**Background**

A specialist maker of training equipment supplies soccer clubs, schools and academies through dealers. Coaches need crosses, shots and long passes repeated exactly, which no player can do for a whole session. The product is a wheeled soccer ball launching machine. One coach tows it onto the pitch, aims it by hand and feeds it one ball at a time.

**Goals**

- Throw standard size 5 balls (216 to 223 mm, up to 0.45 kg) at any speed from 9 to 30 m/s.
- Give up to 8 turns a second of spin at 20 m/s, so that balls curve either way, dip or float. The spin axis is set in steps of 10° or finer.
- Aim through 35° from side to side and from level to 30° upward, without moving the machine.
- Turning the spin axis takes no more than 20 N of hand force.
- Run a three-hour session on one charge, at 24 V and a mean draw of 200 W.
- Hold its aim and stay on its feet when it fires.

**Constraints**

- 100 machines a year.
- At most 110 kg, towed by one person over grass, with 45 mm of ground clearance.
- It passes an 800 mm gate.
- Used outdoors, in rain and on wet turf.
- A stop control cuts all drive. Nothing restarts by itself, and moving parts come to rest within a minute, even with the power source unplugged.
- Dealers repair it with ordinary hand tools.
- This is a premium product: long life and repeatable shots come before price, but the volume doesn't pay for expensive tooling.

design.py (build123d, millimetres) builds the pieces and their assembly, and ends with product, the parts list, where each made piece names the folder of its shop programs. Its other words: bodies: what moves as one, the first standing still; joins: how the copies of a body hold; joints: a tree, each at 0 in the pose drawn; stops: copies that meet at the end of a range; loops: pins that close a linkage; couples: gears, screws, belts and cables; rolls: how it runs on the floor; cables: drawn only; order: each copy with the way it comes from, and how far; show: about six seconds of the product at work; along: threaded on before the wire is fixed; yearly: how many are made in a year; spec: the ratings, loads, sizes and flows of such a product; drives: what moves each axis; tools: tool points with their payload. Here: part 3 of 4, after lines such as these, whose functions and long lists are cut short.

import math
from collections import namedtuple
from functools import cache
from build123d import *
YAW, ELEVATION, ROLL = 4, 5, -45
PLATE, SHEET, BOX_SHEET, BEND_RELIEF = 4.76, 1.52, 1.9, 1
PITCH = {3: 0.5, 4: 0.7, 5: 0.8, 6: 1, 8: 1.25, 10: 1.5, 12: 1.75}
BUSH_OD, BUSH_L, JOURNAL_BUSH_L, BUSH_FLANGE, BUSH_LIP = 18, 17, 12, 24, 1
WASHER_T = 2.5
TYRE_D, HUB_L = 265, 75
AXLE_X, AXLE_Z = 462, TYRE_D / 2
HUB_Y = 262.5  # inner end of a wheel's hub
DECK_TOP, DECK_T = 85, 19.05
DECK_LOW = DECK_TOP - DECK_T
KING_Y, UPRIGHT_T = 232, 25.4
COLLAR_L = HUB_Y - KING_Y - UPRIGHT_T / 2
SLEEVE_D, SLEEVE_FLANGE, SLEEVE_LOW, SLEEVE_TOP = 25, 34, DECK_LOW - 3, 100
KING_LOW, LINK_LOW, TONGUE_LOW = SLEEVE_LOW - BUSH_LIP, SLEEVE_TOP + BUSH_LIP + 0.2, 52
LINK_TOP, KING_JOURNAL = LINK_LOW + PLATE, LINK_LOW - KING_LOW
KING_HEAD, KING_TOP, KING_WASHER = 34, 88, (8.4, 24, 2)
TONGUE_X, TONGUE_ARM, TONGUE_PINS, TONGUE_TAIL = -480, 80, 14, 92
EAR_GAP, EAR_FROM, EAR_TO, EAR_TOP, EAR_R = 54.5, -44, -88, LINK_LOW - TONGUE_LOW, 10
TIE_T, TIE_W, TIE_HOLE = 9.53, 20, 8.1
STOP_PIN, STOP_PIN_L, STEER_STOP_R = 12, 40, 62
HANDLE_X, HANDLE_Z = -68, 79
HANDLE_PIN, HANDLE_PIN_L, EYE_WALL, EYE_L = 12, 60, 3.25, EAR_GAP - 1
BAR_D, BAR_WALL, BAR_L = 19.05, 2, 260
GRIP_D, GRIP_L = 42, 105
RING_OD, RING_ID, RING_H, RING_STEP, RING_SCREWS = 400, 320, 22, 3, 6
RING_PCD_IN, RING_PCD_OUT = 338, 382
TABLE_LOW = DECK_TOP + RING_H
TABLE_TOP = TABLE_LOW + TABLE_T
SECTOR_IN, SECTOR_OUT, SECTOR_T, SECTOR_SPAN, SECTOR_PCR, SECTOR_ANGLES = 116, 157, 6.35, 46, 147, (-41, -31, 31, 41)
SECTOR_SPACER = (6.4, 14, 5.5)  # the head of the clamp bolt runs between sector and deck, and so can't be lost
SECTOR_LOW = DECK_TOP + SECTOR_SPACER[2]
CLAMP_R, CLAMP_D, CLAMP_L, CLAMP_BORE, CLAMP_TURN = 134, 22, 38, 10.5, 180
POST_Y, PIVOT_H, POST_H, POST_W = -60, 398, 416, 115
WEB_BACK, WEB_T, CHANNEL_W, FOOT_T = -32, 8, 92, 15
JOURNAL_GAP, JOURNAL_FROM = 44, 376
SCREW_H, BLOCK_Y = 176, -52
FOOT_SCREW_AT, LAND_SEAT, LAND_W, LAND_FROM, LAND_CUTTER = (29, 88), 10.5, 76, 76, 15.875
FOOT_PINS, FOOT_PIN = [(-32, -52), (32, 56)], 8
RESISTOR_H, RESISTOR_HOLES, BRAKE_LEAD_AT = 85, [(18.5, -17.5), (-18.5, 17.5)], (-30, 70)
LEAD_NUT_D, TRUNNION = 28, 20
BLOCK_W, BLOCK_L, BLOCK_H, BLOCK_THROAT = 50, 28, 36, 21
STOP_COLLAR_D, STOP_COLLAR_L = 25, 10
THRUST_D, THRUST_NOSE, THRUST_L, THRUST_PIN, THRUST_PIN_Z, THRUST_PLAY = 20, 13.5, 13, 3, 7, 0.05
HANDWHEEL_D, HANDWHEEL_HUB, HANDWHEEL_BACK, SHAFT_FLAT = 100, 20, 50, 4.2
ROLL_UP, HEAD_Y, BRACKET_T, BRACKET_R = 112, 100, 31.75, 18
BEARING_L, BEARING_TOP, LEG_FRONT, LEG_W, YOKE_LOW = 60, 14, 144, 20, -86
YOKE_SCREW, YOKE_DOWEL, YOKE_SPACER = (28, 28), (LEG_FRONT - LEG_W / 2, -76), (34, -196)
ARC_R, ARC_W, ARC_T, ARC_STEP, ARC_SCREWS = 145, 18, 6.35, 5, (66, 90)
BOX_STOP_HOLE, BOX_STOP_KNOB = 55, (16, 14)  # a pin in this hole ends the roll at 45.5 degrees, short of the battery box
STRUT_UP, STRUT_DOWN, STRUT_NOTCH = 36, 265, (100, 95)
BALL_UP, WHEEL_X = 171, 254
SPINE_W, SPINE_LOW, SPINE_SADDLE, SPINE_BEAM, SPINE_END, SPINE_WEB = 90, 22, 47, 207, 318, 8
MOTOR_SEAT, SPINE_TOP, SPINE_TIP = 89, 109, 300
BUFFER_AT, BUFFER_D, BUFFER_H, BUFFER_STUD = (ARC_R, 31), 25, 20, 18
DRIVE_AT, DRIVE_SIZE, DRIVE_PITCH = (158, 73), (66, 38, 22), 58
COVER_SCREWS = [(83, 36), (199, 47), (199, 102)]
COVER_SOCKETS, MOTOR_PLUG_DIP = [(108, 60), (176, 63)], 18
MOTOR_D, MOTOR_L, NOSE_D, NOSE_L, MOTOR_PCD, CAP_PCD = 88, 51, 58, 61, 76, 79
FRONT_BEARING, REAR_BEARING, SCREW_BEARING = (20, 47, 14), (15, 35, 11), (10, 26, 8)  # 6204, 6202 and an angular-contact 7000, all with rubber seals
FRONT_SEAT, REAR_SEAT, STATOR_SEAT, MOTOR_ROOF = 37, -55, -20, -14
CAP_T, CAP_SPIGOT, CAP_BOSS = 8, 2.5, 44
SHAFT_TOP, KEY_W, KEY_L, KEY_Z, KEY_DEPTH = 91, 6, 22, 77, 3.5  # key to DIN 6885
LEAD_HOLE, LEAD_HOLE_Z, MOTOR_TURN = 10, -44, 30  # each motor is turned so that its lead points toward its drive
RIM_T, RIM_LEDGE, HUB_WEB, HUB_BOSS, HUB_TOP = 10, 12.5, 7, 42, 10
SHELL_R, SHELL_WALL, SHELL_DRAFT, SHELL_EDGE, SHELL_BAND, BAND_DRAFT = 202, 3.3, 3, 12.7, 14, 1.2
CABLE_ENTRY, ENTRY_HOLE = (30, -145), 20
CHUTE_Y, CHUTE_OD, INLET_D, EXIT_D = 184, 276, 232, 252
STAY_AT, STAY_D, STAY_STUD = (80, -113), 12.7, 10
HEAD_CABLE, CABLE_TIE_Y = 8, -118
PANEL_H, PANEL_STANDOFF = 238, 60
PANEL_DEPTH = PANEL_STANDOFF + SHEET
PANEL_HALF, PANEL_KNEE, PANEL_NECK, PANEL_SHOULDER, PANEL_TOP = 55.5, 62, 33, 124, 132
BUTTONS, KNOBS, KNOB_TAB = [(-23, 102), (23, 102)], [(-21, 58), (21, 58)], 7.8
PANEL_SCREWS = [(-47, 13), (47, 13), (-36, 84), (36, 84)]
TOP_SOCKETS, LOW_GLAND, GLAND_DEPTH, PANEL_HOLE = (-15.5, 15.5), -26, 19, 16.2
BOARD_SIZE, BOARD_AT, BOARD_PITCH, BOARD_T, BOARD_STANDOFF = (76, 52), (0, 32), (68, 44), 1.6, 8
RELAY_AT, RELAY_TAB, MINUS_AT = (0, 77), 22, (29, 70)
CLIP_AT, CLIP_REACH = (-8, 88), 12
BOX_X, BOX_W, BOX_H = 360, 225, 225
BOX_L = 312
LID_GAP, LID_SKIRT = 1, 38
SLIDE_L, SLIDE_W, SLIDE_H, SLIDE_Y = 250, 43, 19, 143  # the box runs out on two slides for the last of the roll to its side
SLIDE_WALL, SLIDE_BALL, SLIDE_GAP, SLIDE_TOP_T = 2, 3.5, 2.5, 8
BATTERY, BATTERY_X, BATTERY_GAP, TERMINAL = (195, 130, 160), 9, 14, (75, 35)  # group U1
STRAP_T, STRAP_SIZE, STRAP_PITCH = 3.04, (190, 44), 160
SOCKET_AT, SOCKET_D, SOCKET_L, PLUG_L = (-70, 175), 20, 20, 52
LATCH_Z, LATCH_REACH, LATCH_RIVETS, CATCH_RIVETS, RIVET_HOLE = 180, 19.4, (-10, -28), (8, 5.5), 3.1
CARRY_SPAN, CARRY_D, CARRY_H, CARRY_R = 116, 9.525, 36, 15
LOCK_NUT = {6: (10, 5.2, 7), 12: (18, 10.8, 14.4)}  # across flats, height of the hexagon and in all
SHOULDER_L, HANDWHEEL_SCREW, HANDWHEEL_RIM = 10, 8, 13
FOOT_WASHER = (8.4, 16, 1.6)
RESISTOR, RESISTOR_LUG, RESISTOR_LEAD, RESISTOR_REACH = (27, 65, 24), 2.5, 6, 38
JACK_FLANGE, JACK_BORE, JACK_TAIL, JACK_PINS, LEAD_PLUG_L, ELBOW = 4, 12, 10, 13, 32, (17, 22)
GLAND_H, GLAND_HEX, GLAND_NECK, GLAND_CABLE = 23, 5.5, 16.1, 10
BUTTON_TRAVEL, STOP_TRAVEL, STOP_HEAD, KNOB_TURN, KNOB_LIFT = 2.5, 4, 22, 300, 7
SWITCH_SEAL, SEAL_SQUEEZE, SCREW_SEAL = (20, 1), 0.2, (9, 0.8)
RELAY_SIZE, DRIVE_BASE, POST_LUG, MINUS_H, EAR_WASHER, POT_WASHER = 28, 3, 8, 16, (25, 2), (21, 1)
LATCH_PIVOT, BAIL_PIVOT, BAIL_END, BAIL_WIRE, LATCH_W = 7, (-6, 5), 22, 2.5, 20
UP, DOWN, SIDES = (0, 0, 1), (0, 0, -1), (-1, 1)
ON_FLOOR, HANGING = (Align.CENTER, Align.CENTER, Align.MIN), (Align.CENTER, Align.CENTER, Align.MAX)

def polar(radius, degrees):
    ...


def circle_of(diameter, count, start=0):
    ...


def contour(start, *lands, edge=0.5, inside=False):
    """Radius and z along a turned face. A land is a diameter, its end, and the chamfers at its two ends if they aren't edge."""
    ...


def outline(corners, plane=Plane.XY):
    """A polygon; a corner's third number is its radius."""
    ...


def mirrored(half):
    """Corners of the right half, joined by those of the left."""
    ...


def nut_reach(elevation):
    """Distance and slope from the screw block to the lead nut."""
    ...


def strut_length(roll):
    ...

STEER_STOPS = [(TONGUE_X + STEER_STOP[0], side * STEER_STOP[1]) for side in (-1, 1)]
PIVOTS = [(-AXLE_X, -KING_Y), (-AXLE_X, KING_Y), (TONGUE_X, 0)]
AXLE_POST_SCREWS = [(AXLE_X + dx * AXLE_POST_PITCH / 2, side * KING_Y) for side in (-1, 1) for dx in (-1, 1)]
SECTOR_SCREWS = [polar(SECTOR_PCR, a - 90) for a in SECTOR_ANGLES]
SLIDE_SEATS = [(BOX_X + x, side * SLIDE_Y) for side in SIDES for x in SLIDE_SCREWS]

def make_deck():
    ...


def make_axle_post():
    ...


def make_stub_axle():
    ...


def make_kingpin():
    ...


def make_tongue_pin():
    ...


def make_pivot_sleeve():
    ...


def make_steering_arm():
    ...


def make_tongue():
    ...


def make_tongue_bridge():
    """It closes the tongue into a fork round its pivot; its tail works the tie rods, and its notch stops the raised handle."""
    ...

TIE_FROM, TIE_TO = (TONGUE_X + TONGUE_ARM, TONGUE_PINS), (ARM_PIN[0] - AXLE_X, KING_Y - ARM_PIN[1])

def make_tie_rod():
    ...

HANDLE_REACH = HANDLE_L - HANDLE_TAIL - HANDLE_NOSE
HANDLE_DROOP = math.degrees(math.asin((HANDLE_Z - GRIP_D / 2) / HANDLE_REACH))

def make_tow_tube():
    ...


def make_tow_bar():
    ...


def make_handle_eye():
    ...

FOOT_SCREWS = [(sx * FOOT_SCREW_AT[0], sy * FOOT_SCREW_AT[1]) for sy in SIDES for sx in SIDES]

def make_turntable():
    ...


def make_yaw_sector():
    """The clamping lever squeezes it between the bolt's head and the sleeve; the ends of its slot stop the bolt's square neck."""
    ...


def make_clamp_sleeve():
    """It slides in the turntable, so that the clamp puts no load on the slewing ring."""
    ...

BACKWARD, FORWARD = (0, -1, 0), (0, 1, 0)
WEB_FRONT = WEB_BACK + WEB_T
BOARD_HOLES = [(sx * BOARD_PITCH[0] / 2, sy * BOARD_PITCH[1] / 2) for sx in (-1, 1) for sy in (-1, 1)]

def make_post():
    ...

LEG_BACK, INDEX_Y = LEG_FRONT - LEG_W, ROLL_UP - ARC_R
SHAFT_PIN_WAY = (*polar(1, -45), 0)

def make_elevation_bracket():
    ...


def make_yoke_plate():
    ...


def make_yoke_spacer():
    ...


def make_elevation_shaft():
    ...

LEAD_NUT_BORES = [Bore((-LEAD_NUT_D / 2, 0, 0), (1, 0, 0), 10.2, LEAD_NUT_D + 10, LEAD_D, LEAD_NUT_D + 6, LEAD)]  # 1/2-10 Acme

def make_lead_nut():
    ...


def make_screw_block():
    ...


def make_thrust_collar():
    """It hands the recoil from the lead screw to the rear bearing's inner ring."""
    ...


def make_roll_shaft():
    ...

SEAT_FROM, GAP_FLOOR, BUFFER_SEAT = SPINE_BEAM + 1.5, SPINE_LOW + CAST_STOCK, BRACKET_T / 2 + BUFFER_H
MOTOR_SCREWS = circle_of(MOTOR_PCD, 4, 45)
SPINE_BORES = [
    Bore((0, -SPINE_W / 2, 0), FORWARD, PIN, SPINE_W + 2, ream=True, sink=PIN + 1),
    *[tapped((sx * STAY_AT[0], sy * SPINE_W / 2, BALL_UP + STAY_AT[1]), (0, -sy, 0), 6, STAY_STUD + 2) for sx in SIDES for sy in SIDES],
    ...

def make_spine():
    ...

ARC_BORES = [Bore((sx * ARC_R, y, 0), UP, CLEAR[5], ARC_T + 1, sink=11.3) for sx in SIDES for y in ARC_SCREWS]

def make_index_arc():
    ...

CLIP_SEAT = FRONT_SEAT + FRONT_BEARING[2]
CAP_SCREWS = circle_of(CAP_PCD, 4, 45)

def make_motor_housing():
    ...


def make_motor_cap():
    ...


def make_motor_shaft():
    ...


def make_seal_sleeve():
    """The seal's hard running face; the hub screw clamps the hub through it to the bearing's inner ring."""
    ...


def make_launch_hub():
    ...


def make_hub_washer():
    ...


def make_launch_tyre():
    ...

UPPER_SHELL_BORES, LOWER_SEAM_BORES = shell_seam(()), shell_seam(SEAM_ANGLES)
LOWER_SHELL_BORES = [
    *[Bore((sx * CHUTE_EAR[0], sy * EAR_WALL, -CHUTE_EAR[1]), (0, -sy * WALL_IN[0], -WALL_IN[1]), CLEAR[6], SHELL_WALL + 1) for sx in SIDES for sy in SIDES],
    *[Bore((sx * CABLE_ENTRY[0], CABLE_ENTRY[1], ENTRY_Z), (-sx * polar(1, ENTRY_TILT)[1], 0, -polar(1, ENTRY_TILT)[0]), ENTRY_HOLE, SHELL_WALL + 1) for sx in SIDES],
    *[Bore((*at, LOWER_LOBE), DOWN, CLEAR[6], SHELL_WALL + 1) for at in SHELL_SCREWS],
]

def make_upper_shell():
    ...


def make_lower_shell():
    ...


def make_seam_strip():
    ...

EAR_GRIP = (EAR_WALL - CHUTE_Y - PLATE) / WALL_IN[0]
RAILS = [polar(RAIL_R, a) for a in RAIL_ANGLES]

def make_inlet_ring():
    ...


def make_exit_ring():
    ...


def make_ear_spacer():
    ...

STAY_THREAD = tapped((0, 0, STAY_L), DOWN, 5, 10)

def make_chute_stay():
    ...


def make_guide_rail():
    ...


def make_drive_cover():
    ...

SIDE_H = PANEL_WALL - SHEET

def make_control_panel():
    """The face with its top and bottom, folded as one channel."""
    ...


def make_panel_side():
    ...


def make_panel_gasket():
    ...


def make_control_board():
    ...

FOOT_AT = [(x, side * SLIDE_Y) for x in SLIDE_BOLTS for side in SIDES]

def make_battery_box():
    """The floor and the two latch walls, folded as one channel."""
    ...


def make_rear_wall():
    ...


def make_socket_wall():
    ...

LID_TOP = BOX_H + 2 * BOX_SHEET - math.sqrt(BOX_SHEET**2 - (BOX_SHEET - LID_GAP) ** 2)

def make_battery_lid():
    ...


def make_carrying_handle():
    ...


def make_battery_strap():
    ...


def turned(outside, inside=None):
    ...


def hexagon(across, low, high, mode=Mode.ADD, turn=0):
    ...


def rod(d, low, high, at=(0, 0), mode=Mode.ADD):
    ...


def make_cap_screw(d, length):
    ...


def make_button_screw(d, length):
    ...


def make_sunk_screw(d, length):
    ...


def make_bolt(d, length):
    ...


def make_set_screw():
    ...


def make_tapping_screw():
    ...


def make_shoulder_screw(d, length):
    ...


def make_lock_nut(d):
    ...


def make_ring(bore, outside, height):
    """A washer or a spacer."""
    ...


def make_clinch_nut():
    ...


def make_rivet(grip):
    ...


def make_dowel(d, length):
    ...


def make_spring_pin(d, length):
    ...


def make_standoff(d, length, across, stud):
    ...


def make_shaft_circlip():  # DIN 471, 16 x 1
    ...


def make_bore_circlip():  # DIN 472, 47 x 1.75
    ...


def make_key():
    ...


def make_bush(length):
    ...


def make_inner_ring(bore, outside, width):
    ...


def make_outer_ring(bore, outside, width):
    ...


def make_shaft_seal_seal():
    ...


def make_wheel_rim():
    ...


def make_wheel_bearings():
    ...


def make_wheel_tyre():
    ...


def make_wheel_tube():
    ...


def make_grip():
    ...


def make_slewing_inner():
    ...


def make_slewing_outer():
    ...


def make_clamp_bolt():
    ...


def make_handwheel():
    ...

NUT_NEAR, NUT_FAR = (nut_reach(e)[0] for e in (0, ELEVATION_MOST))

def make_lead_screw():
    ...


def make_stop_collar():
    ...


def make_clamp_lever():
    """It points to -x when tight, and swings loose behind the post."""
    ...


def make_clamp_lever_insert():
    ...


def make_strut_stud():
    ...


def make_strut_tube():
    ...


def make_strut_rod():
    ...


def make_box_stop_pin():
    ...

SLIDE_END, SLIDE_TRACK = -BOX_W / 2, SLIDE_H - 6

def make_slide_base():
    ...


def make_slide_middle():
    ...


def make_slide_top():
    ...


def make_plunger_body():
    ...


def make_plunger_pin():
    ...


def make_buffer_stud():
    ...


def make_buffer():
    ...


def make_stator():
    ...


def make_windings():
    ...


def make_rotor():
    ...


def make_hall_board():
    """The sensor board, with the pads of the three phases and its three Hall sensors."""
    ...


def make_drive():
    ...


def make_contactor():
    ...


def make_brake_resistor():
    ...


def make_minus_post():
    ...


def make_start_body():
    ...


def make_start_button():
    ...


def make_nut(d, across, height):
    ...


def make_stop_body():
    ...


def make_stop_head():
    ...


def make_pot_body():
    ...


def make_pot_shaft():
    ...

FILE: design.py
@cache
def make_speed_knob():
    with BuildPart() as knob:
        turned(contour(0, (25, 17, 0, 0.8)))
        with BuildSketch(Plane.XY.offset(3)):
            with PolarLocations(12.75, 24, 7.5):
                Circle(1.45)
        extrude(amount=14, mode=Mode.SUBTRACT)
        rod(21, 0, 3, mode=Mode.SUBTRACT)
        add(make_ring(9.5, 21, 14.5), mode=Mode.SUBTRACT)
        with BuildSketch():
            Circle(3)
            with Locations((0, 4.5)):
                Rectangle(6, 6, mode=Mode.SUBTRACT)
        extrude(amount=14, mode=Mode.SUBTRACT)
        with Locations((0, 6.25, 17)):
            Box(1.2, 7.5, 0.8, mode=Mode.SUBTRACT)  # pointer
    return knob.part


@cache
def make_gland():
    with BuildPart() as gland:
        turned(contour(-7, (16, 0, 0.7, 0), (19, 1, 0, 0), (GLAND_NECK, 0.64 * GLAND_H)))
        hexagon(19, 1, GLAND_HEX)
        hexagon(19, GLAND_HEX + 1, 0.64 * GLAND_H)
        revolve(outline([(0, 14), (9.1, 14), (9.1, GLAND_H, 4), (0, GLAND_H)], Plane.XZ), Axis.Z)
        Hole(GLAND_CABLE / 2)
    return gland.part


@cache
def make_jack():
    with BuildPart() as jack:
        turned(contour(-JACK_TAIL, (16, 0, 0.7, 0), (20, JACK_FLANGE, 0, 0.4)))
        rod(JACK_BORE, -5, JACK_FLANGE, mode=Mode.SUBTRACT)
        for at in circle_of(7, 4):
            rod(2, -JACK_PINS, -JACK_TAIL, at)
    return jack.part


PLUG_NOSE = contour(-4.5, (JACK_BORE, JACK_FLANGE, 0.5, 0), (15, JACK_FLANGE + 7))


@cache
def make_lead_plug():
    with BuildPart() as plug:
        turned([*PLUG_NOSE, (6.5, PLUG_NOSE[-1][1]), (6.5, LEAD_PLUG_L - 10), (5, LEAD_PLUG_L)])
    return plug.part


@cache
def make_motor_plug():
    with BuildPart() as plug:
        turned([*PLUG_NOSE, (6, PLUG_NOSE[-1][1]), (6, ELBOW[0] + 4), (4, ELBOW[0] + 6)])
        with Locations(Plane.YZ * Pos(0, ELBOW[0])):
            Cone(5.5, 4.5, ELBOW[1], align=ON_FLOOR)
    return plug.part


@cache
def make_lead_bush():
    with BuildPart() as bush:
        turned(contour(-8.5, (LEAD_HOLE, 0), (13, 2)), contour(-8.5, (7, 2), edge=0.4, inside=True))
    return bush.part


TIED_CABLE = (STAY_D + HEAD_CABLE) / 2


@cache
def make_cable_tie():
    """Round a chute stay and the head cable under it."""
    lean = math.degrees(math.asin((STAY_D - HEAD_CABLE) / 2 / TIED_CABLE))
    with BuildPart() as tie:
        with BuildSketch():
            for grow, mode in ((1.2, Mode.ADD), (0, Mode.SUBTRACT)):
                ends = [(Vector(0, 0), STAY_D / 2 + grow), (Vector(0, -TIED_CABLE), HEAD_CABLE / 2 + grow)]
                add(outline(mirrored([tuple(at + Vector(*polar(radius, -lean)))[:2] for at, radius in ends])), mode=mode)
                for at, radius in ends:
                    with Locations(at):
                        Circle(radius, mode=mode)
            with Locations((STAY_D / 2 + 0.5, 0)):
                Rectangle(5, 6, align=(Align.MIN, Align.CENTER))  # its head
        extrude(amount=2.4, both=True)
    return tie.part


@cache
def make_snap_bushing():
    r = ENTRY_HOLE / 2
    with BuildPart() as bushing:
        revolve(outline([(r - 1.5, 1.5, 1), (r - 1.5, -9), (r - 0.5, -9), (r + 0.4, -SHELL_WALL - 0.2), (r - 0.1, -SHELL_WALL - 0.2), (r - 0.1, 0), (r + 2, 0), (r + 2, 1.5, 1)], Plane.XZ), Axis.Z)
        with Locations((0, 0, -1)):
            with PolarLocations(r, 4):
                Box(6, 1, 9, align=HANGING, mode=Mode.SUBTRACT)  # between its fingers
    return bushing.part


@cache
def make_p_clip():
    with BuildPart() as clip:
        with BuildSketch(Plane.XZ):
            with Locations((0, 5.2)):
                Circle(5.2)
            Rectangle(CLIP_REACH + 5, 2.6, align=Align.MIN)
            with Locations((0, 5.2)):
                Circle(4, mode=Mode.SUBTRACT)
            with Locations((0, 1.2)):
                Rectangle(CLIP_REACH + 5, 0.2, align=Align.MIN, mode=Mode.SUBTRACT)
        extrude(amount=5, both=True)
        with Locations((CLIP_REACH, 0)):
            Hole(2.2)
    return clip.part


@cache
def make_battery():
    length, width, height = BATTERY
    with BuildPart() as battery:
        Box(length, width, height, align=ON_FLOOR)
        fillet(battery.edges().filter_by(Axis.Z), 5)
        for side in SIDES:
            rod(16, height, height + POST_LUG, (side * TERMINAL[0], TERMINAL[1]))
            rod(6, height - 6, height + POST_LUG, (side * TERMINAL[0], TERMINAL[1]), Mode.SUBTRACT)
    return battery.part


FUSE_REACH, LUG_T_BRASS = 30, 2


@cache
def make_terminal_fuse():
    with BuildPart() as fuse:
        with BuildSketch():
            with Locations((FUSE_REACH / 2, 0)):
                SlotCenterToCenter(FUSE_REACH, 20)
            Circle(3.2, mode=Mode.SUBTRACT)
        extrude(amount=LUG_T_BRASS)
        with Locations((FUSE_REACH, 0, 0)):
            Box(22, 19, 14, align=ON_FLOOR)
        rod(6, 14, 24, (FUSE_REACH, 0))
    return fuse.part


@cache
def make_socket():
    with BuildPart() as socket:
        turned(contour(-14, (SOCKET_D - 2, -10), (SOCKET_D, 0), (26, 3), (18, 11), edge=0))
        for side in SIDES:
            rod(4, -SOCKET_L, -14, (side * 4.5, 0))
    return socket.part


@cache
def make_plug():
    with BuildPart() as plug:
        turned([(11.5, 3.5), (12, 4), (12, 16), (10, 17), (10, 36), (6, PLUG_L)])
        rod(18, 3, 11, mode=Mode.SUBTRACT)
    return plug.part


LEVER_W = LATCH_W - 2 * BAIL_WIRE - 2


@cache
def make_latch_base():
    wide = LEVER_W - 2.3
    with BuildPart() as base:
        with Locations((-14.4, 0)):
            Box(37.2, wide, 1, align=ON_FLOOR)
        with BuildSketch(Plane.XZ):
            with Locations((0, LATCH_PIVOT)):
                Circle(4.2)
                Rectangle(8.4, LATCH_PIVOT, align=(Align.CENTER, Align.MAX))
        extrude(amount=wide / 2, both=True)
        with Locations((0, 0, 1)):
            Box(12, wide - 2, 20, align=ON_FLOOR, mode=Mode.SUBTRACT)
        with Locations(*[(x, 0) for x in LATCH_RIVETS]):
            Hole(1.7)
    return base.part


@cache
def make_latch_lever():
    top, tail = LATCH_PIVOT + 5.5, BAIL_END - 60
    with BuildPart() as lever:
        extrude(outline([(5.5, top, 5), (tail + 6, top), (tail, top + 2), (tail, top + 1), (tail + 6, top - 1), (tail + 10, top - 2), (-8, 2.2, 4), (5.5, 1.5, 5)], Plane.XZ), LEVER_W / 2, both=True)
        with Locations((0, 0, LATCH_PIVOT)):
            Cylinder(2.4, LEVER_W + 1.4, rotation=(90, 0, 0))  # heads of its pivot
        with Locations((0, 0, top - 1)):
            Box(-2 * tail - 14, LEVER_W - 2, 20, align=HANGING, mode=Mode.SUBTRACT)
        with Locations((BAIL_PIVOT[0], 0, BAIL_PIVOT[1])):
            Cylinder(BAIL_WIRE / 2 + 0.05, 2 * LEVER_W, rotation=(90, 0, 0), mode=Mode.SUBTRACT)
    return lever.part


@cache
def make_latch_bail():
    """Drawn about its own pivot."""
    y, end = (LATCH_W - BAIL_WIRE) / 2, BAIL_END - BAIL_PIVOT[0] - BAIL_WIRE / 2
    with BuildPart() as bail:
        with BuildLine():
            FilletPolyline((0, 1 - LEVER_W / 2), (0, -y), (end, -y), (end, y), (0, y), (0, LEVER_W / 2 - 1), radius=1.6)
        with BuildSketch(Plane.XZ.offset(LEVER_W / 2 - 1)):
            Circle(BAIL_WIRE / 2)
        sweep()
    return bail.part


@cache
def make_catch():
    with BuildPart() as catch:
        with Locations((6.3, 0)):
            Box(12.2, LATCH_W, 1, align=ON_FLOOR)
        fillet(catch.edges().filter_by(Axis.Z), 1.5)
        extrude(outline([(2, 0), (-1, 0, 1), (-1, 10.4, 3.4), (2.5, 10.4), (2.5, 9.4), (0, 9.4, 2.4), (0, 1), (2, 1)], Plane.XZ), 5, both=True)
        with Locations(*[(CATCH_RIVETS[0], side * CATCH_RIVETS[1]) for side in SIDES]):
            Hole(1.7)
    return catch.part


# ---------------------------------------------------------------- where the pieces stand

FLIP, REARWARD, AHEAD = Rot(180, 0, 0), Rot(90, 0, 0), Rot(0, 0, 180) * Rot(90, 0, 0)  # z turned down, to -y and to +y


def up(z):
    return Pos(0, 0, z)


def facing(at, z_dir):
    return Plane(at, z_dir=z_dir).location


def mouths(frame, bores):
    """Where screws go into those holes, z pointing out."""
    return [frame * facing(bore.at, -Vector(bore.along)) for bore in bores]


HUBS = [Pos(x, side * HUB_Y, AXLE_Z) * (REARWARD if side < 0 else AHEAD) for x in (-AXLE_X, AXLE_X) for side in SIDES]
AXLE_SEATS = [place for hub in HUBS for place in (hub * up(-COLLAR_L - UPRIGHT_T) * FLIP, hub * up(HUB_L))]
KINGPINS = [Pos(*at, KING_LOW) * Rot(0, 0, turn) for at, turn in zip(PIVOTS, (180, 0))]
NUT_SEATS = [*AXLE_SEATS, Pos(*PIVOTS[2], LINK_TOP)]
TIE_PINS = [Pos(x, side * y, LINK_TOP) for side in SIDES for x, y in (TIE_FROM, TIE_TO)]
TIE_SLANT = math.degrees(math.atan2(TIE_TO[1] - TIE_FROM[1], TIE_TO[0] - TIE_FROM[0]))
TONGUE = Pos(TONGUE_X, 0, TONGUE_LOW)
HANDLE = Pos(TONGUE_X + HANDLE_X, 0, HANDLE_Z) * Rot(0, -HANDLE_DROOP, 0)
TURN = Rot(0, 0, YAW)
CLAMP = TURN * Pos(0, -CLAMP_R, SECTOR_LOW)
LEVER = CLAMP * up(SECTOR_T + CLAMP_L)
POST = TURN * Pos(0, POST_Y, TABLE_TOP)
TILT = POST * up(PIVOT_H) * Rot(ELEVATION, 0, 0)
SIDEWAYS = Plane.YZ.location
BRACKET = TILT * SIDEWAYS
NUT_NOW, SCREW_SLOPE = nut_reach(ELEVATION)
SCREW = POST * Pos(0, BLOCK_Y, SCREW_H) * Rot(SCREW_SLOPE, 0, 0)
CRANK = SCREW * REARWARD
THRUST = CRANK * up(BLOCK_L / 2 + THRUST_PLAY)
HANDWHEEL = CRANK * up(HANDWHEEL_BACK)
ROLL_AXIS = TILT * Pos(0, HEAD_Y, ROLL_UP)
PLUNGER = TILT * Pos(0, LEG_BACK, INDEX_Y) * REARWARD
HEAD = ROLL_AXIS * Rot(0, ROLL, 0)
BALL = HEAD * up(BALL_UP)
LOWER = BALL * Rot(0, 180, 0)
STRUT_TOP, STRUT_NOW = Vector(*polar(STRUT_UP, 90 - ROLL)), strut_length(ROLL)
STRUT = ROLL_AXIS * Plane((STRUT_TOP.X, SPINE_W / 2, STRUT_TOP.Y), x_dir=(-STRUT_TOP.X, 0, -STRUT_DOWN - STRUT_TOP.Y), z_dir=FORWARD).location
STRUT_FOOT = STRUT * Pos(STRUT_NOW, 0) * Rot(0, 0, 180)
MOTORS = [HEAD * Pos(side * WHEEL_X, 0, MOTOR_SEAT) * Rot(0, 0, -side * MOTOR_TURN) for side in SIDES]
STATORS = [motor * up(STATOR_SEAT) * FLIP for motor in MOTORS]
WHEELS = [motor * up(BALL_UP - MOTOR_SEAT) for motor in MOTORS]
SPINE_BACK = HEAD * REARWARD * up(SPINE_W / 2)
ARC = HEAD * Pos(0, SPINE_W / 2 + ARC_T, 0) * REARWARD
BOX_STOP = ARC * Pos(*polar(ARC_R, BOX_STOP_HOLE - 90), ARC_T)
DRIVES = [HEAD * REARWARD * Pos(side * DRIVE_AT[0], DRIVE_AT[1], SPINE_WEB / 2) for side in SIDES]
BUFFERS = [HEAD * Pos(side * BUFFER_AT[0], BUFFER_AT[1], BUFFER_SEAT) for side in SIDES]
RINGS = [BALL * turn * up(CHUTE_Y) for turn in (REARWARD, AHEAD)]
EARS = [LOWER * Plane(bore.at, x_dir=(math.copysign(1, -bore.at[1]), 0, 0), z_dir=-Vector(bore.along)).location for bore in LOWER_SHELL_BORES[:4]]
ENTRIES, SHELL_SEATS = mouths(LOWER, LOWER_SHELL_BORES[4:6]), mouths(LOWER, LOWER_SHELL_BORES[6:])
WEB = POST * Pos(0, WEB_BACK, PANEL_H) * REARWARD
FACE = WEB * up(PANEL_DEPTH)
BOARD = WEB * Pos(*BOARD_AT, BOARD_STANDOFF)
GLAND_AT = FACE * facing((LOW_GLAND, 0, -GLAND_DEPTH), BACKWARD)
JACK_SEATS = [*[FACE * facing((x, PANEL_TOP, -GLAND_DEPTH), FORWARD) for x in TOP_SOCKETS], *[SPINE_BACK * Pos(side * COVER_SOCKETS[0][0], COVER_SOCKETS[0][1], SHEET) for side in SIDES]]
JACKS = [*[seat * up(SWITCH_SEAL[1] - SEAL_SQUEEZE) for seat in JACK_SEATS[:2]], *JACK_SEATS[2:]]
MOTOR_JACKS = [SPINE_BACK * Pos(side * COVER_SOCKETS[1][0], COVER_SOCKETS[1][1], SHEET) * Rot(0, 0, side * (90 - MOTOR_PLUG_DIP) - 90) for side in SIDES]
BRAKE = POST * Plane((0, WEB_FRONT, RESISTOR_H), x_dir=(-1, 0, 0), z_dir=FORWARD).location
START, STOP = (FACE * Pos(*at, SWITCH_SEAL[1] - SEAL_SQUEEZE) for at in BUTTONS)
POTS = [FACE * Pos(*at, -SHEET) for at in KNOBS]
CLIP = POST * Pos(CLIP_AT[0], WEB_BACK, CLIP_AT[1]) * REARWARD * Rot(0, 0, 180)
SLIDES = [Pos(BOX_X, side * SLIDE_Y, DECK_TOP) for side in SIDES]
SLIDE_AXES = [place * up(SLIDE_TRACK) * SIDEWAYS for place in SLIDES]
BOX = Pos(BOX_X, 0, DECK_TOP + SLIDE_H)
BATTERIES = [BOX * Pos(BATTERY_X, 0) * Rot(0, 0, turn) * Pos(0, (BATTERY[1] + BATTERY_GAP) / 2, BOX_SHEET) for turn in (180, 0)]
POLES = [battery * Pos(side * TERMINAL[0], TERMINAL[1], BATTERY[2] + POST_LUG) for battery in BATTERIES for side in SIDES]
STRAP = BOX * up(BOX_SHEET + BATTERY[2])
SOCKET = BOX * Plane((-BOX_W / 2, *SOCKET_AT), x_dir=FORWARD, z_dir=(-1, 0, 0)).location
LATCHES = [BOX * Plane((0, side * BOX_L / 2, LATCH_Z), x_dir=UP, z_dir=(0, side, 0)).location for side in SIDES]
CATCHES = [latch * Pos(LATCH_REACH, 0, LID_GAP + BOX_SHEET) for latch in LATCHES]
BAIL_LIFT = math.degrees(math.atan2(LID_GAP + BOX_SHEET, LATCH_REACH - BAIL_PIVOT[0]))

AT = {
    "Stub axle": HUBS,
    "Axle post": [hub * up(-COLLAR_L - UPRIGHT_T) for hub in HUBS[2:]],
    "Axle post screw": [Pos(*at, DECK_LOW) * FLIP for at in AXLE_POST_SCREWS],
    "Axle washer": NUT_SEATS,
    "Axle nut": [seat * up(WASHER_T) for seat in NUT_SEATS],
    "Pivot sleeve": [Pos(*at, SLEEVE_LOW) for at in PIVOTS],
    "Bush": [*[place for at in PIVOTS for place in (Pos(*at, SLEEVE_TOP), Pos(*at, SLEEVE_LOW) * FLIP)], *[ROLL_AXIS * turn * up(BEARING_L / 2) for turn in (REARWARD, AHEAD)]],

    "Journal bush": [POST * facing((side * JOURNAL_GAP / 2, 0, PIVOT_H), (-side, 0, 0)) for side in SIDES],
    "Kingpin": KINGPINS,
    "Kingpin washer": [pin * FLIP for pin in KINGPINS],
    "Kingpin screw, thread lock": [pin * FLIP * up(KING_WASHER[2]) for pin in KINGPINS],
    "Steering arm": [Pos(*PIVOTS[0], LINK_LOW), Pos(*PIVOTS[1], LINK_TOP) * FLIP],
    "Tie rod": [pin * Rot(0, 0, side * TIE_SLANT) * up((SHOULDER_L - TIE_T) / 2) for pin, side in zip(TIE_PINS[::2], SIDES)],
    "Shoulder screw, thread lock": [*TIE_PINS, *[SCREW * facing((side * BLOCK_W / 2, 0, 0), (side, 0, 0)) for side in SIDES]],
    "Tie rod nut, thread lock": [pin * FLIP * up(PLATE) for pin in TIE_PINS],
    "Yoke nut": [BRACKET * Pos(*at, BRACKET_T / 2 + PLATE) for at in (YOKE_SCREW, YOKE_SPACER)],
    "Stop pin": [Pos(*at, LINK_TOP) for at in STEER_STOPS],
    "Handle pin": [HANDLE * REARWARD * up(-EAR_GAP / 2)],
    "Handle nut, thread lock": [HANDLE * AHEAD * up(EAR_GAP / 2 + PLATE)],
    "Grip": [HANDLE * Pos(-HANDLE_REACH, 0, 0) * turn * up(BAR_L / 2 + 3 - GRIP_L) for turn in (REARWARD, AHEAD)],
    "Ring screw": [Pos(*at, DECK_LOW) * FLIP for at in circle_of(RING_PCD_IN, RING_SCREWS)],
    "Table screw": [TURN * Pos(*at, TABLE_TOP) for at in circle_of(RING_PCD_OUT, RING_SCREWS, 30)],
    "Sector spacer": [Pos(*at, DECK_TOP) for at in SECTOR_SCREWS],
    "Sector screw, thread lock": [Pos(*at, SECTOR_LOW + SECTOR_T) for at in SECTOR_SCREWS],
    "Post dowel": [POST * Pos(*at, -12) for at in FOOT_PINS],
    "Post washer": [POST * Pos(*at, LAND_SEAT) for at in FOOT_SCREWS],
    "Post screw": [POST * Pos(*at, LAND_SEAT + FOOT_WASHER[2]) for at in FOOT_SCREWS],
    "Set screw": [HANDWHEEL * facing((SHAFT_FLAT + HANDWHEEL_SCREW, 0, HANDWHEEL_SCREW), (1, 0, 0))],
    "Yoke plate": [BRACKET * up(z) for z in (-BRACKET_T / 2 - PLATE, BRACKET_T / 2)],
    "Yoke screw": [BRACKET * Pos(*at, -BRACKET_T / 2 - PLATE) * FLIP for at in (YOKE_SCREW, YOKE_SPACER)],
    "Shaft pin": [BRACKET * facing((0, 0, 0), SHAFT_PIN_WAY) * up(14)],
    "Thrust pin": [THRUST * Pos(0, -THRUST_D / 2, THRUST_PIN_Z) * REARWARD],
    "Screw bearing": [CRANK * turn * up(BLOCK_L / 2 - SCREW_BEARING[2]) for turn in (FLIP, Location())],
    "Stop collar": [CRANK * up(z) for z in (LEAD_NUT_D / 2 - NUT_NEAR, -NUT_FAR - LEAD_NUT_D / 2 - STOP_COLLAR_L)],
    "Roll circlip": [HEAD * turn * up(SPINE_W / 2 + 0.15) for turn in (REARWARD, AHEAD)],
    "Arc screw, thread lock": mouths(ARC, ARC_BORES),
    "Gas spring stud": [STRUT, STRUT_FOOT],
    "Motor cap": [motor * up(-MOTOR_L) for motor in MOTORS],
    "Cap screw": [motor * Pos(*at, -MOTOR_L - CAP_T) * FLIP for motor in MOTORS for at in CAP_SCREWS],
    "Motor screw": [motor * Pos(*at, SPINE_TOP - MOTOR_SEAT) for motor in MOTORS for at in MOTOR_SCREWS],
    "Lead bush": [*[motor * Pos(0, -MOTOR_D / 2, LEAD_HOLE_Z) * REARWARD for motor in MOTORS], WEB * Pos(*BRAKE_LEAD_AT)],
    "Shaft seal": [motor * up(NOSE_L) * FLIP for motor in MOTORS],
    "Seal sleeve": [motor * up(CLIP_SEAT) for motor in MOTORS],
    "Front bearing": [motor * up(FRONT_SEAT) for motor in MOTORS],
    "Rear bearing": [motor * up(REAR_SEAT) for motor in MOTORS],
    "Key": [motor * Plane((FRONT_BEARING[0] / 2 - KEY_DEPTH, 0, KEY_Z), x_dir=UP, z_dir=(1, 0, 0)).location for motor in MOTORS],
    "Hub washer": [wheel * up(HUB_TOP) for wheel in WHEELS],
    "Hub screw, thread lock": [wheel * up(HUB_TOP + PLATE) for wheel in WHEELS],
    "Drive cover": [SPINE_BACK * up(SHEET) * Rot(0, 180, 0), SPINE_BACK],
    "Cover screw, thread lock": [*[drive * Pos(side * DRIVE_PITCH / 2, 0, DRIVE_BASE) for drive in DRIVES for side in SIDES],
                                 *[SPINE_BACK * Pos(side * x, y, SHEET) for side in SIDES for x, y in COVER_SCREWS],
                                 WEB * Pos(RELAY_AT[0], RELAY_AT[1] + RELAY_TAB, 2), *[FACE * Pos(*at, SCREW_SEAL[1]) for at in PANEL_SCREWS], CLIP * Pos(CLIP_REACH, 0, 2.6),
                                 *[BRAKE * Pos(-x, z, RESISTOR_LUG) for x, z in RESISTOR_HOLES]],
    "Lead socket": JACKS,
    "Lead plug": JACKS,
    "Motor socket": MOTOR_JACKS,
    "Motor plug": MOTOR_JACKS,
    "Chute stay": [BALL * turn * Pos(side * STAY_AT[0], STAY_AT[1], SPINE_W / 2) for turn in (REARWARD, AHEAD) for side in SIDES],
    "Cable tie": [BALL * REARWARD * Pos(side * STAY_AT[0], STAY_AT[1], -CABLE_TIE_Y) for side in SIDES],
    "Guide rail": [RINGS[0] * Pos(*at) * FLIP for at in RAILS],
    "Chute screw, thread lock": [*[RINGS[0] * Pos(*at, PLATE) for at in RAILS], *[ring * Pos(side * STAY_AT[0], STAY_AT[1], PLATE) for ring in RINGS for side in SIDES]],
    "Seam strip": [BALL * Rot(0, 0, turn) for turn in (180, 0)],
    "Ear spacer": [ear * up(-EAR_GRIP) for ear in EARS],
    "Ear screw, nylon patch": [ear * up(EAR_WASHER[1]) for ear in EARS],
    "Shell screw, nylon patch": [seat * up(1) for seat in SHELL_SEATS],
    "Seam screw": [*mouths(BALL, UPPER_SHELL_BORES), *mouths(LOWER, LOWER_SEAM_BORES)],
    "Board standoff": [BOARD * Pos(*at, -BOARD_STANDOFF) for at in BOARD_HOLES],
    "Board screw": [BOARD * Pos(*at, BOARD_T) for at in BOARD_HOLES],
    "Panel standoff": [WEB * Pos(*at) for at in PANEL_SCREWS],
    "Panel side": [FACE * up(-SHEET - SIDE_H / 2) * Rot(0, turn, 0) for turn in (180, 0)],
    "Cable gland": [GLAND_AT],
    "Gland nut": [place * up(-SHEET) * FLIP for place in (GLAND_AT, *JACK_SEATS, *MOTOR_JACKS)],
    "Screw seal": [FACE * Pos(*at) for at in PANEL_SCREWS],
    "Switch seal": [*[FACE * Pos(*at) for at in BUTTONS], *JACK_SEATS[:2]],
    "Switch nut": [FACE * Pos(*at, -SHEET) * FLIP for at in BUTTONS],
    "Sealing washer": [pot * up(SHEET) for pot in POTS],
    "Speed knob": [pot * up(KNOB_LIFT) for pot in POTS],
    "Slide screw, thread lock": [Pos(*at, DECK_TOP + SLIDE_WALL) for at in SLIDE_SEATS],
    "Foot bolt": [BOX * Pos(*at, BOX_SHEET) for at in FOOT_AT],
    "Lid screw": [BOX * Pos(side * CARRY_SPAN / 2, 0, LID_TOP - BOX_SHEET) * FLIP for side in SIDES],
    "Clinch nut": [BOX * Pos(side * STRAP_PITCH / 2, 0) * FLIP for side in SIDES],
    "Strap bolt": [STRAP * Pos(side * STRAP_PITCH / 2, 0, STRAP_T) for side in SIDES],
    "Terminal bolt": [pole * up(LUG_T_BRASS * (k == 1)) for k, pole in enumerate(POLES)],
    "Latch bail": [latch * Pos(BAIL_PIVOT[0], 0, BAIL_PIVOT[1]) * Rot(0, -BAIL_LIFT, 0) for latch in LATCHES],
    "Rivet": [*[latch * Pos(x, 0, 1) for latch in LATCHES for x in LATCH_RIVETS], *[catch * Pos(CATCH_RIVETS[0], side * CATCH_RIVETS[1], 1) for catch in CATCHES for side in SIDES]],
}

if __name__ == "__main__":
    assembly = Compound(children=[
        up(DECK_LOW) * make_deck(),  # Deck-1
        *[place * make_axle_post() for place in AT["Axle post"]],  # Axle post
        *[place * make_cap_screw(8, 35) for place in AT["Axle post screw"]],  # Axle post screw
        *[place * make_stub_axle() for place in HUBS],  # Stub axle
        *[place * make_ring(13, 24, WASHER_T) for place in AT["Axle washer"]],  # Axle washer
        *[place * make_lock_nut(12) for place in AT["Axle nut"]],  # Axle nut
        *[place * make_wheel_bearings() for place in HUBS],  # Wheel bearings
        *[place * make_wheel_rim() for place in HUBS],  # Wheel rim
        *[place * make_wheel_tyre() for place in HUBS],  # Wheel tyre
        *[place * make_wheel_tube() for place in HUBS],  # Wheel tube
        *[place * make_pivot_sleeve() for place in AT["Pivot sleeve"]],  # Pivot sleeve
        *[place * make_bush(BUSH_L) for place in AT["Bush"]],  # Bush
        *[place * make_kingpin() for place in KINGPINS],  # Kingpin
        *[place * make_ring(*KING_WASHER) for place in AT["Kingpin washer"]],  # Kingpin washer
        *[place * make_button_screw(8, 16) for place in AT["Kingpin screw, thread lock"]],  # Kingpin screw, thread lock
        *[place * make_steering_arm() for place in AT["Steering arm"]],  # Steering arm
        TONGUE * up(EAR_TOP) * FLIP * make_tongue_pin(),  # Tongue pin-1
        TONGUE * make_tongue(),  # Tongue-1
        TONGUE * up(EAR_TOP) * make_tongue_bridge(),  # Tongue bridge-1
        *[place * make_tie_rod() for place in AT["Tie rod"]],  # Tie rod
        *[place * make_shoulder_screw(8, SHOULDER_L) for place in AT["Shoulder screw, thread lock"]],  # Shoulder screw, thread lock
        *[place * make_nut(6, *LOCK_NUT[6][:2]) for place in AT["Tie rod nut, thread lock"]],  # Tie rod nut, thread lock
        *[place * make_spring_pin(STOP_PIN, STOP_PIN_L) for place in AT["Stop pin"]],  # Stop pin
        HANDLE * make_tow_tube(),  # Tow tube-1
        HANDLE * Pos(-HANDLE_REACH, 0, 0) * REARWARD * make_tow_bar(),  # Tow bar-1
        *[place * make_grip() for place in AT["Grip"]],  # Grip
        HANDLE * REARWARD * make_handle_eye(),  # Handle eye-1
        AT["Handle pin"][0] * make_shoulder_screw(HANDLE_PIN, HANDLE_PIN_L),  # Handle pin-1
        AT["Handle nut, thread lock"][0] * make_nut(10, 16, 8.4),  # Handle nut, thread lock-1
        up(DECK_TOP) * make_slewing_inner(),  # Slewing inner ring-1
        TURN * up(DECK_TOP) * make_slewing_outer(),  # Slewing outer ring-1
        *[place * make_cap_screw(6, 35) for place in AT["Ring screw"]],  # Ring screw
        TURN * up(TABLE_LOW) * make_turntable(),  # Turntable-1
        *[place * make_sunk_screw(6, 25) for place in AT["Table screw"]],  # Table screw
        *[place * make_ring(*SECTOR_SPACER) for place in AT["Sector spacer"]],  # Sector spacer
        up(SECTOR_LOW) * make_yaw_sector(),  # Yaw sector-1
        *[place * make_button_screw(6, 25) for place in AT["Sector screw, thread lock"]],  # Sector screw, thread lock
        CLAMP * FLIP * make_clamp_bolt(),  # Clamp bolt-1
        CLAMP * up(SECTOR_T) * make_clamp_sleeve(),  # Clamp sleeve-1
        LEVER * make_clamp_lever(),  # Clamp lever-1
        LEVER * make_clamp_lever_insert(),  # Clamp lever insert-1
        HANDWHEEL * make_handwheel(),  # Elevation handwheel-1
        *[place * make_set_screw() for place in AT["Set screw"]],  # Set screw
        POST * make_post(),  # Post-1
        *[place * make_dowel(FOOT_PIN, 24) for place in AT["Post dowel"]],  # Post dowel
        *[place * make_ring(*FOOT_WASHER) for place in AT["Post washer"]],  # Post washer
        *[place * make_cap_screw(8, 25) for place in AT["Post screw"]],  # Post screw
        *[place * make_bush(JOURNAL_BUSH_L) for place in AT["Journal bush"]],  # Journal bush
        BRACKET * up(-BRACKET_T / 2) * make_elevation_bracket(),  # Elevation bracket-1
        *[place * make_yoke_plate() for place in AT["Yoke plate"]],  # Yoke plate
        BRACKET * Pos(*YOKE_SPACER, -BRACKET_T / 2) * make_yoke_spacer(),  # Yoke spacer-1
        BRACKET * Pos(*YOKE_DOWEL, -20) * make_dowel(FOOT_PIN, 40),  # Yoke dowel-1
        *[place * make_cap_screw(6, 50) for place in AT["Yoke screw"]],  # Yoke screw
        *[place * make_lock_nut(6) for place in AT["Yoke nut"]],  # Yoke nut
        BRACKET * Rot(0, 0, -45) * make_elevation_shaft(),  # Elevation shaft-1
        AT["Shaft pin"][0] * make_spring_pin(5, 28),  # Shaft pin-1
        SCREW * Pos(0, NUT_NOW, 0) * SIDEWAYS * make_lead_nut(),  # Lead nut-1
        CRANK * make_lead_screw(),  # Lead screw-1
        CRANK * up(-BLOCK_L / 2) * make_screw_block(),  # Screw block-1
        *[place * make_inner_ring(*SCREW_BEARING) for place in AT["Screw bearing"]],  # Screw bearing inner
        *[place * make_outer_ring(*SCREW_BEARING) for place in AT["Screw bearing"]],  # Screw bearing outer
        THRUST * make_thrust_collar(),  # Thrust collar-1
        AT["Thrust pin"][0] * make_spring_pin(THRUST_PIN, THRUST_D),  # Thrust pin-1
        *[place * make_stop_collar() for place in AT["Stop collar"]],  # Stop collar
        PLUNGER * make_plunger_body(),  # Plunger body-1
        PLUNGER * make_plunger_pin(),  # Plunger pin-1
        HEAD * make_spine(),  # Spine-1
        HEAD * REARWARD * make_roll_shaft(),  # Roll shaft-1
        *[place * make_shaft_circlip() for place in AT["Roll circlip"]],  # Roll circlip
        ARC * make_index_arc(),  # Index arc-1
        *[place * make_sunk_screw(5, 16) for place in AT["Arc screw, thread lock"]],  # Arc screw, thread lock
        BOX_STOP * make_box_stop_pin(),  # Roll stop pin-1
        *[place * make_strut_stud() for place in AT["Gas spring stud"]],  # Gas spring stud
        STRUT * make_strut_tube(),  # Gas spring tube-1
        STRUT_FOOT * make_strut_rod(),  # Gas spring rod-1
        *[place * make_buffer() for place in BUFFERS],  # Roll buffer
        *[place * make_buffer_stud() for place in BUFFERS],  # Buffer stud
        *[place * make_motor_housing() for place in MOTORS],  # Motor housing
        *[place * make_lead_bush() for place in AT["Lead bush"]],  # Lead bush
        *[place * make_stator() for place in STATORS],  # Motor stator
        *[place * make_windings() for place in STATORS],  # Motor windings
        *[place * make_hall_board() for place in STATORS],  # Motor Hall board
        *[place * make_rotor() for place in STATORS],  # Motor rotor
        *[place * make_motor_shaft() for place in MOTORS],  # Motor shaft
        *[place * make_inner_ring(*FRONT_BEARING) for place in AT["Front bearing"]],  # Front bearing inner
        *[place * make_outer_ring(*FRONT_BEARING) for place in AT["Front bearing"]],  # Front bearing outer
        *[place * up(CLIP_SEAT + 0.05) * make_bore_circlip() for place in MOTORS],  # Bearing circlip
        *[place * make_shaft_seal_seal() for place in AT["Shaft seal"]],  # Shaft seal
        *[place * make_seal_sleeve() for place in AT["Seal sleeve"]],  # Seal sleeve
        *[place * make_inner_ring(*REAR_BEARING) for place in AT["Rear bearing"]],  # Rear bearing inner
        *[place * make_outer_ring(*REAR_BEARING) for place in AT["Rear bearing"]],  # Rear bearing outer
        *[place * make_motor_cap() for place in AT["Motor cap"]],  # Motor cap
        *[place * make_cap_screw(4, 16) for place in AT["Cap screw"]],  # Cap screw
        *[place * make_cap_screw(5, 30) for place in AT["Motor screw"]],  # Motor screw
        *[place * make_key() for place in AT["Key"]],  # Key
        *[place * make_launch_hub() for place in WHEELS],  # Launch hub
        *[place * make_launch_tyre() for place in WHEELS],  # Launch tyre
        *[place * make_hub_washer() for place in AT["Hub washer"]],  # Hub washer
        *[place * make_cap_screw(8, 20) for place in AT["Hub screw, thread lock"]],  # Hub screw, thread lock
        *[place * make_drive() for place in DRIVES],  # Motor drive
        *[place * make_drive_cover() for place in AT["Drive cover"]],  # Drive cover
        *[place * make_button_screw(4, 8) for place in AT["Cover screw, thread lock"]],  # Cover screw, thread lock
        *[place * make_jack() for place in JACKS],  # Lead socket
        *[place * make_lead_plug() for place in JACKS],  # Lead plug
        *[place * make_jack() for place in MOTOR_JACKS],  # Motor socket
        *[place * make_motor_plug() for place in MOTOR_JACKS],  # Motor plug
        *[place * make_chute_stay() for place in AT["Chute stay"]],  # Chute stay
        *[place * make_cable_tie() for place in AT["Cable tie"]],  # Cable tie
        RINGS[0] * make_inlet_ring(),  # Inlet ring-1
        RINGS[1] * make_exit_ring(),  # Exit ring-1
        *[place * make_guide_rail() for place in AT["Guide rail"]],  # Guide rail
        *[place * make_button_screw(5, 12) for place in AT["Chute screw, thread lock"]],  # Chute screw, thread lock
        LOWER * make_lower_shell(),  # Lower shell-1
        BALL * make_upper_shell(),  # Upper shell-1
        *[place * make_seam_strip() for place in AT["Seam strip"]],  # Seam strip
        *[place * make_tapping_screw() for place in AT["Seam screw"]],  # Seam screw
        *[place * make_ear_spacer() for place in AT["Ear spacer"]],  # Ear spacer
        *[place * make_ring(4.3, *EAR_WASHER) for place in EARS],  # Ear washer
        *[place * make_button_screw(4, 20) for place in AT["Ear screw, nylon patch"]],  # Ear screw, nylon patch
        *[place * make_ring(5.3, 15, 1) for place in SHELL_SEATS],  # Shell washer
        *[place * make_button_screw(5, 12) for place in AT["Shell screw, nylon patch"]],  # Shell screw, nylon patch
        *[place * make_snap_bushing() for place in ENTRIES],  # Shell bushing
        BOARD * make_control_board(),  # Control board-1
        *[place * make_standoff(3, BOARD_STANDOFF, 5.5, 6) for place in AT["Board standoff"]],  # Board standoff
        *[place * make_button_screw(3, 6) for place in AT["Board screw"]],  # Board screw
        WEB * Pos(*RELAY_AT) * make_contactor(),  # Contactor-1
        WEB * Pos(*MINUS_AT) * make_minus_post(),  # Minus post-1
        BRAKE * make_brake_resistor(),  # Brake resistor-1
        WEB * make_panel_gasket(),  # Panel gasket-1
        *[place * make_standoff(4, PANEL_STANDOFF, 7, 8) for place in AT["Panel standoff"]],  # Panel standoff
        FACE * Rot(0, 180, 0) * make_control_panel(),  # Control panel-1
        *[place * make_panel_side() for place in AT["Panel side"]],  # Panel side
        *[place * make_ring(4.1, *SCREW_SEAL) for place in AT["Screw seal"]],  # Screw seal
        GLAND_AT * make_gland(),  # Cable gland-1
        *[place * make_nut(16, 22, 5) for place in AT["Gland nut"]],  # Gland nut
        START * make_start_body(),  # Start switch-1
        START * make_start_button(),  # Start button-1
        STOP * make_stop_body(),  # Stop switch-1
        STOP * make_stop_head(),  # Stop button-1
        *[place * make_ring(16, *SWITCH_SEAL) for place in AT["Switch seal"]],  # Switch seal
        *[place * make_nut(16, 18, 3) for place in AT["Switch nut"]],  # Switch nut
        *[place * make_pot_body() for place in POTS],  # Potentiometer
        *[place * make_pot_shaft() for place in POTS],  # Potentiometer shaft
        *[place * make_ring(7.2, *POT_WASHER) for place in AT["Sealing washer"]],  # Sealing washer
        *[place * up(SHEET + POT_WASHER[1]) * make_nut(7, 10, 2) for place in POTS],  # Potentiometer nut
        *[place * make_speed_knob() for place in AT["Speed knob"]],  # Speed knob
        CLIP * make_p_clip(),  # Cable clip-1
        BOX * make_battery_box(),  # Battery box-1
        BOX * SIDEWAYS * up(-BOX_W / 2) * make_socket_wall(),  # Socket wall-1
        BOX * SIDEWAYS * up(BOX_W / 2 - BOX_SHEET) * make_rear_wall(),  # Rear wall-1
        *[place * make_slide_base() for place in SLIDES],  # Slide base
        *[place * make_slide_middle() for place in SLIDES],  # Slide middle
        *[place * make_slide_top() for place in SLIDES],  # Slide top
        *[place * make_button_screw(5, 12) for place in AT["Slide screw, thread lock"]],  # Slide screw, thread lock
        *[place * make_bolt(5, 12) for place in AT["Foot bolt"]],  # Foot bolt
        *[place * make_clinch_nut() for place in AT["Clinch nut"]],  # Clinch nut
        *[place * make_battery() for place in BATTERIES],  # Battery
        STRAP * make_battery_strap(),  # Battery strap-1
        *[place * make_bolt(6, 170) for place in AT["Strap bolt"]],  # Strap bolt
        POLES[1] * Rot(0, 0, 180) * make_terminal_fuse(),  # Fuse-1
        *[place * make_bolt(6, 12) for place in AT["Terminal bolt"]],  # Terminal bolt
        SOCKET * make_socket(),  # Power socket-1
        SOCKET * up(-BOX_SHEET) * FLIP * make_nut(SOCKET_D, 24, 3),  # Socket nut-1
        SOCKET * make_plug(),  # Power plug-1
        BOX * up(LID_TOP) * FLIP * make_battery_lid(),  # Battery lid-1
        BOX * up(LID_TOP) * make_carrying_handle(),  # Carrying handle-1
        *[place * make_button_screw(5, 10) for place in AT["Lid screw"]],  # Lid screw
        *[place * make_latch_base() for place in LATCHES],  # Latch base
        *[place * make_latch_lever() for place in LATCHES],  # Latch lever
        *[place * make_latch_bail() for place in AT["Latch bail"]],  # Latch bail
        *[place * make_catch() for place in CATCHES],  # Catch plate
        *[place * make_rivet(BOX_SHEET + 1) for place in AT["Rivet"]],  # Rivet
    ])

# ---------------------------------------------------------------- the product

WORLD = Location()


def spot(frame, *point):
    return [round(v, 4) for v in (frame * Pos(*point or (0, 0, 0))).position]


def way(frame, *direction):
    return [round(v, 6) for v in ((frame * Pos(*direction or UP)).position - frame.position).normalized()]


def copies(*names, only=None):
    """Copies of those pieces: the numbers given, or all that AT places."""
    return [f"{name}-{k}" for name in names for k in only or range(1, len(AT.get(name, [0])) + 1)]


def pair(*names):
    return copies(*names, only=(1, 2))


def put(names, frame, travel, direction=UP):
    return {"put": [names] if isinstance(names, str) else names, "from": way(frame, *direction), "travel": travel}


def steer(names, frame, *moves):
    """A way in of several straight moves, each a length and a direction, from the place outward."""
    return {"put": names, "path": [[round(length * v, 3) for v in way(frame, *direction)] for length, direction in moves]}


def fit(name, travel, *only, places=None):
    """One step a copy, each coming along its own axis."""
    places = places or AT[name]
    return [put(f"{name}-{k}", places[k - 1], travel) for k in only or range(1, len(places) + 1)]


def first(*names):
    return {"put": list(names)}


def hinge(name, on, moves, frame, span=None, **more):
    return {"name": name, "type": "hinge", "on": on, "moves": moves, "at": spot(frame), "axis": way(frame), **({"range": list(span)} if span else {}), **more}


def slide(name, on, moves, frame, span, **more):
    return {**hinge(name, on, moves, frame, span, **more), "type": "slide"}


def thread(d, start, end, male=False, pitch=None, at=(0, 0)):
    return {"male": male, "d": d, "pitch": pitch or PITCH[d], "from": [*at, start], "to": [*at, end]}


def made(name, material, finish, **more):
    return {name: {"folder": name.lower().replace(" ", "_"), "material": material, "finish": finish, **more}}


def bought(what, material, finish, grams, *threads, **more):
    return {"bought": what, "material": material, "finish": finish, "grams": grams, **({"threads": list(threads)} if threads else {}), **more}


def planned(bores):
    return [{"male": False, "d": b.tap, "pitch": b.pitch or PITCH[b.tap], "from": list(b.at), "to": list(Vector(b.at) + Vector(b.along) * b.tap_depth)} for b in bores if b.tap]


ALUMINIUM, SHEET_ALUMINIUM, CASTING, STEEL, STAINLESS = "aluminium 6061-T6", "aluminium 5052-H32", "aluminium A356", "steel C45", "stainless steel 303"
STRUCTURAL, WHITE, BLACK = "structural steel S355", "#eef1f2 paint", "#1d1e20 plastic"
CART_WHEEL = "pneumatic wheel 4.10/3.50-4, 265 x 88, bore 16, 135 kg"
SLEWING_RING = "wire-race ball slewing ring 400 x 320 x 22, aluminium rings, sealed, axial 30 kN, tilting 2.4 kN m"
GAS_SPRING = "gas spring 10/22, stroke 100, length 304, 850 N, ball sockets, M10 ball studs 20 high"
BOX_SLIDE = "telescopic ball-bearing slide 43 x 19 x 250, full extension, locks shut and open, 60 kg a pair laid flat"
MOTOR = "frameless torque motor 70 x 18, bore 40, 1.25 N m, winding for 1,800 rpm at 21 V, Hall sensors"
INDEX_PLUNGER = "index plunger M12x1.5, pin 6, travel 6, with rest position"
YAW_LEVER = "adjustable clamping lever 78, M10 threaded bush"
THRUST_BEARING = "angular-contact ball bearing 7000, 10 x 26 x 8, 30 degrees, rubber seals"
RUBBER_FOOT = "rubber foot with stud 25 x 20, M6 x 18, 26 kg"
GLAND = "black nylon cable gland M16, for 5 to 10 mm, IP68"
PUSH_BUTTON = "panel push button 16 mm, momentary, raised, 3 A, IP65, with LED ring for 3 to 30 V"
STOP_BUTTON = "emergency stop button 16 mm, 22 mm head, twist release, 1 NC, IP65"
POT = "rotary potentiometer 16 mm, 10k linear, D shaft 20, M7, sealed shaft"
POWER_SOCKET = "keyed panel socket, 2 poles, 50 A, IP67"
LATCH = "toggle latch 60 long, wire bail, black steel, 500 N"

PIECES = {
    **made("Deck", ALUMINIUM, WHITE),
    **made("Axle post", ALUMINIUM, WHITE),
    **made("Stub axle", STEEL, "zinc steel"),
    **made("Pivot sleeve", ALUMINIUM, "aluminium"),
    **made("Kingpin", STRUCTURAL, "zinc steel"),
    **made("Tongue pin", STEEL, "zinc steel"),
    **made("Steering arm", STRUCTURAL, "zinc steel"),
    **made("Tongue", "mild steel S235", WHITE),
    **made("Tongue bridge", "mild steel S235", WHITE),
    **made("Tie rod", ALUMINIUM, "aluminium"),
    **made("Tow tube", STRUCTURAL, WHITE),
    **made("Tow bar", STRUCTURAL, WHITE),
    **made("Handle eye", STRUCTURAL, WHITE),
    **made("Turntable", ALUMINIUM, WHITE),
    **made("Yaw sector", "stainless steel 304", "stainless steel"),
    **made("Clamp sleeve", STAINLESS, "stainless steel"),
    **made("Post", CASTING, WHITE),
    **made("Elevation bracket", ALUMINIUM, "aluminium"),
    **made("Yoke plate", ALUMINIUM, "aluminium"),
    **made("Yoke spacer", ALUMINIUM, "aluminium"),
    **made("Elevation shaft", STAINLESS, "stainless steel"),
    **made("Lead nut", "acetal (POM)", "black plastic", threads=planned(LEAD_NUT_BORES)),
    **made("Screw block", ALUMINIUM, "aluminium"),
    **made("Thrust collar", STAINLESS, "stainless steel"),
    **made("Roll shaft", STAINLESS, "stainless steel"),
    **made("Spine", CASTING, "aluminium", threads=planned(SPINE_BORES)),
    **made("Index arc", "stainless steel 304", "stainless steel"),
    **made("Motor housing", ALUMINIUM, "aluminium"),
    **made("Motor cap", ALUMINIUM, "aluminium"),
    **made("Motor shaft", STEEL, "blackened steel"),
    **made("Seal sleeve", "stainless steel 420", "stainless steel"),
    **made("Launch hub", CASTING, "aluminium"),
    **made("Hub washer", "mild steel S235", "zinc steel"),
    **made("Launch tyre", "rubber", "black rubber"),
    **made("Drive cover", SHEET_ALUMINIUM, "aluminium"),
    **made("Chute stay", ALUMINIUM, "aluminium", threads=[thread(6, -2, -STAY_STUD, True), *planned([STAY_THREAD])]),
    **made("Inlet ring", ALUMINIUM, "aluminium"),
    **made("Exit ring", ALUMINIUM, "aluminium"),
    **made("Guide rail", ALUMINIUM, "black"),
    **made("Ear spacer", ALUMINIUM, "aluminium"),
    **made("Lower shell", "ABS", BLACK),
    **made("Upper shell", "ABS", BLACK),
    **made("Seam strip", "ABS", BLACK),
    **made("Control board", "FR4", "green"),
    **made("Control panel", SHEET_ALUMINIUM, WHITE),

    **made("Panel side", SHEET_ALUMINIUM, WHITE),
    **made("Panel gasket", "foam", "black foam"),
    **made("Battery box", SHEET_ALUMINIUM, WHITE),
    **made("Socket wall", SHEET_ALUMINIUM, WHITE),
    **made("Rear wall", SHEET_ALUMINIUM, WHITE),
    **made("Battery lid", SHEET_ALUMINIUM, WHITE),
    **made("Battery strap", SHEET_ALUMINIUM, "aluminium"),
    **made("Carrying handle", ALUMINIUM, WHITE),
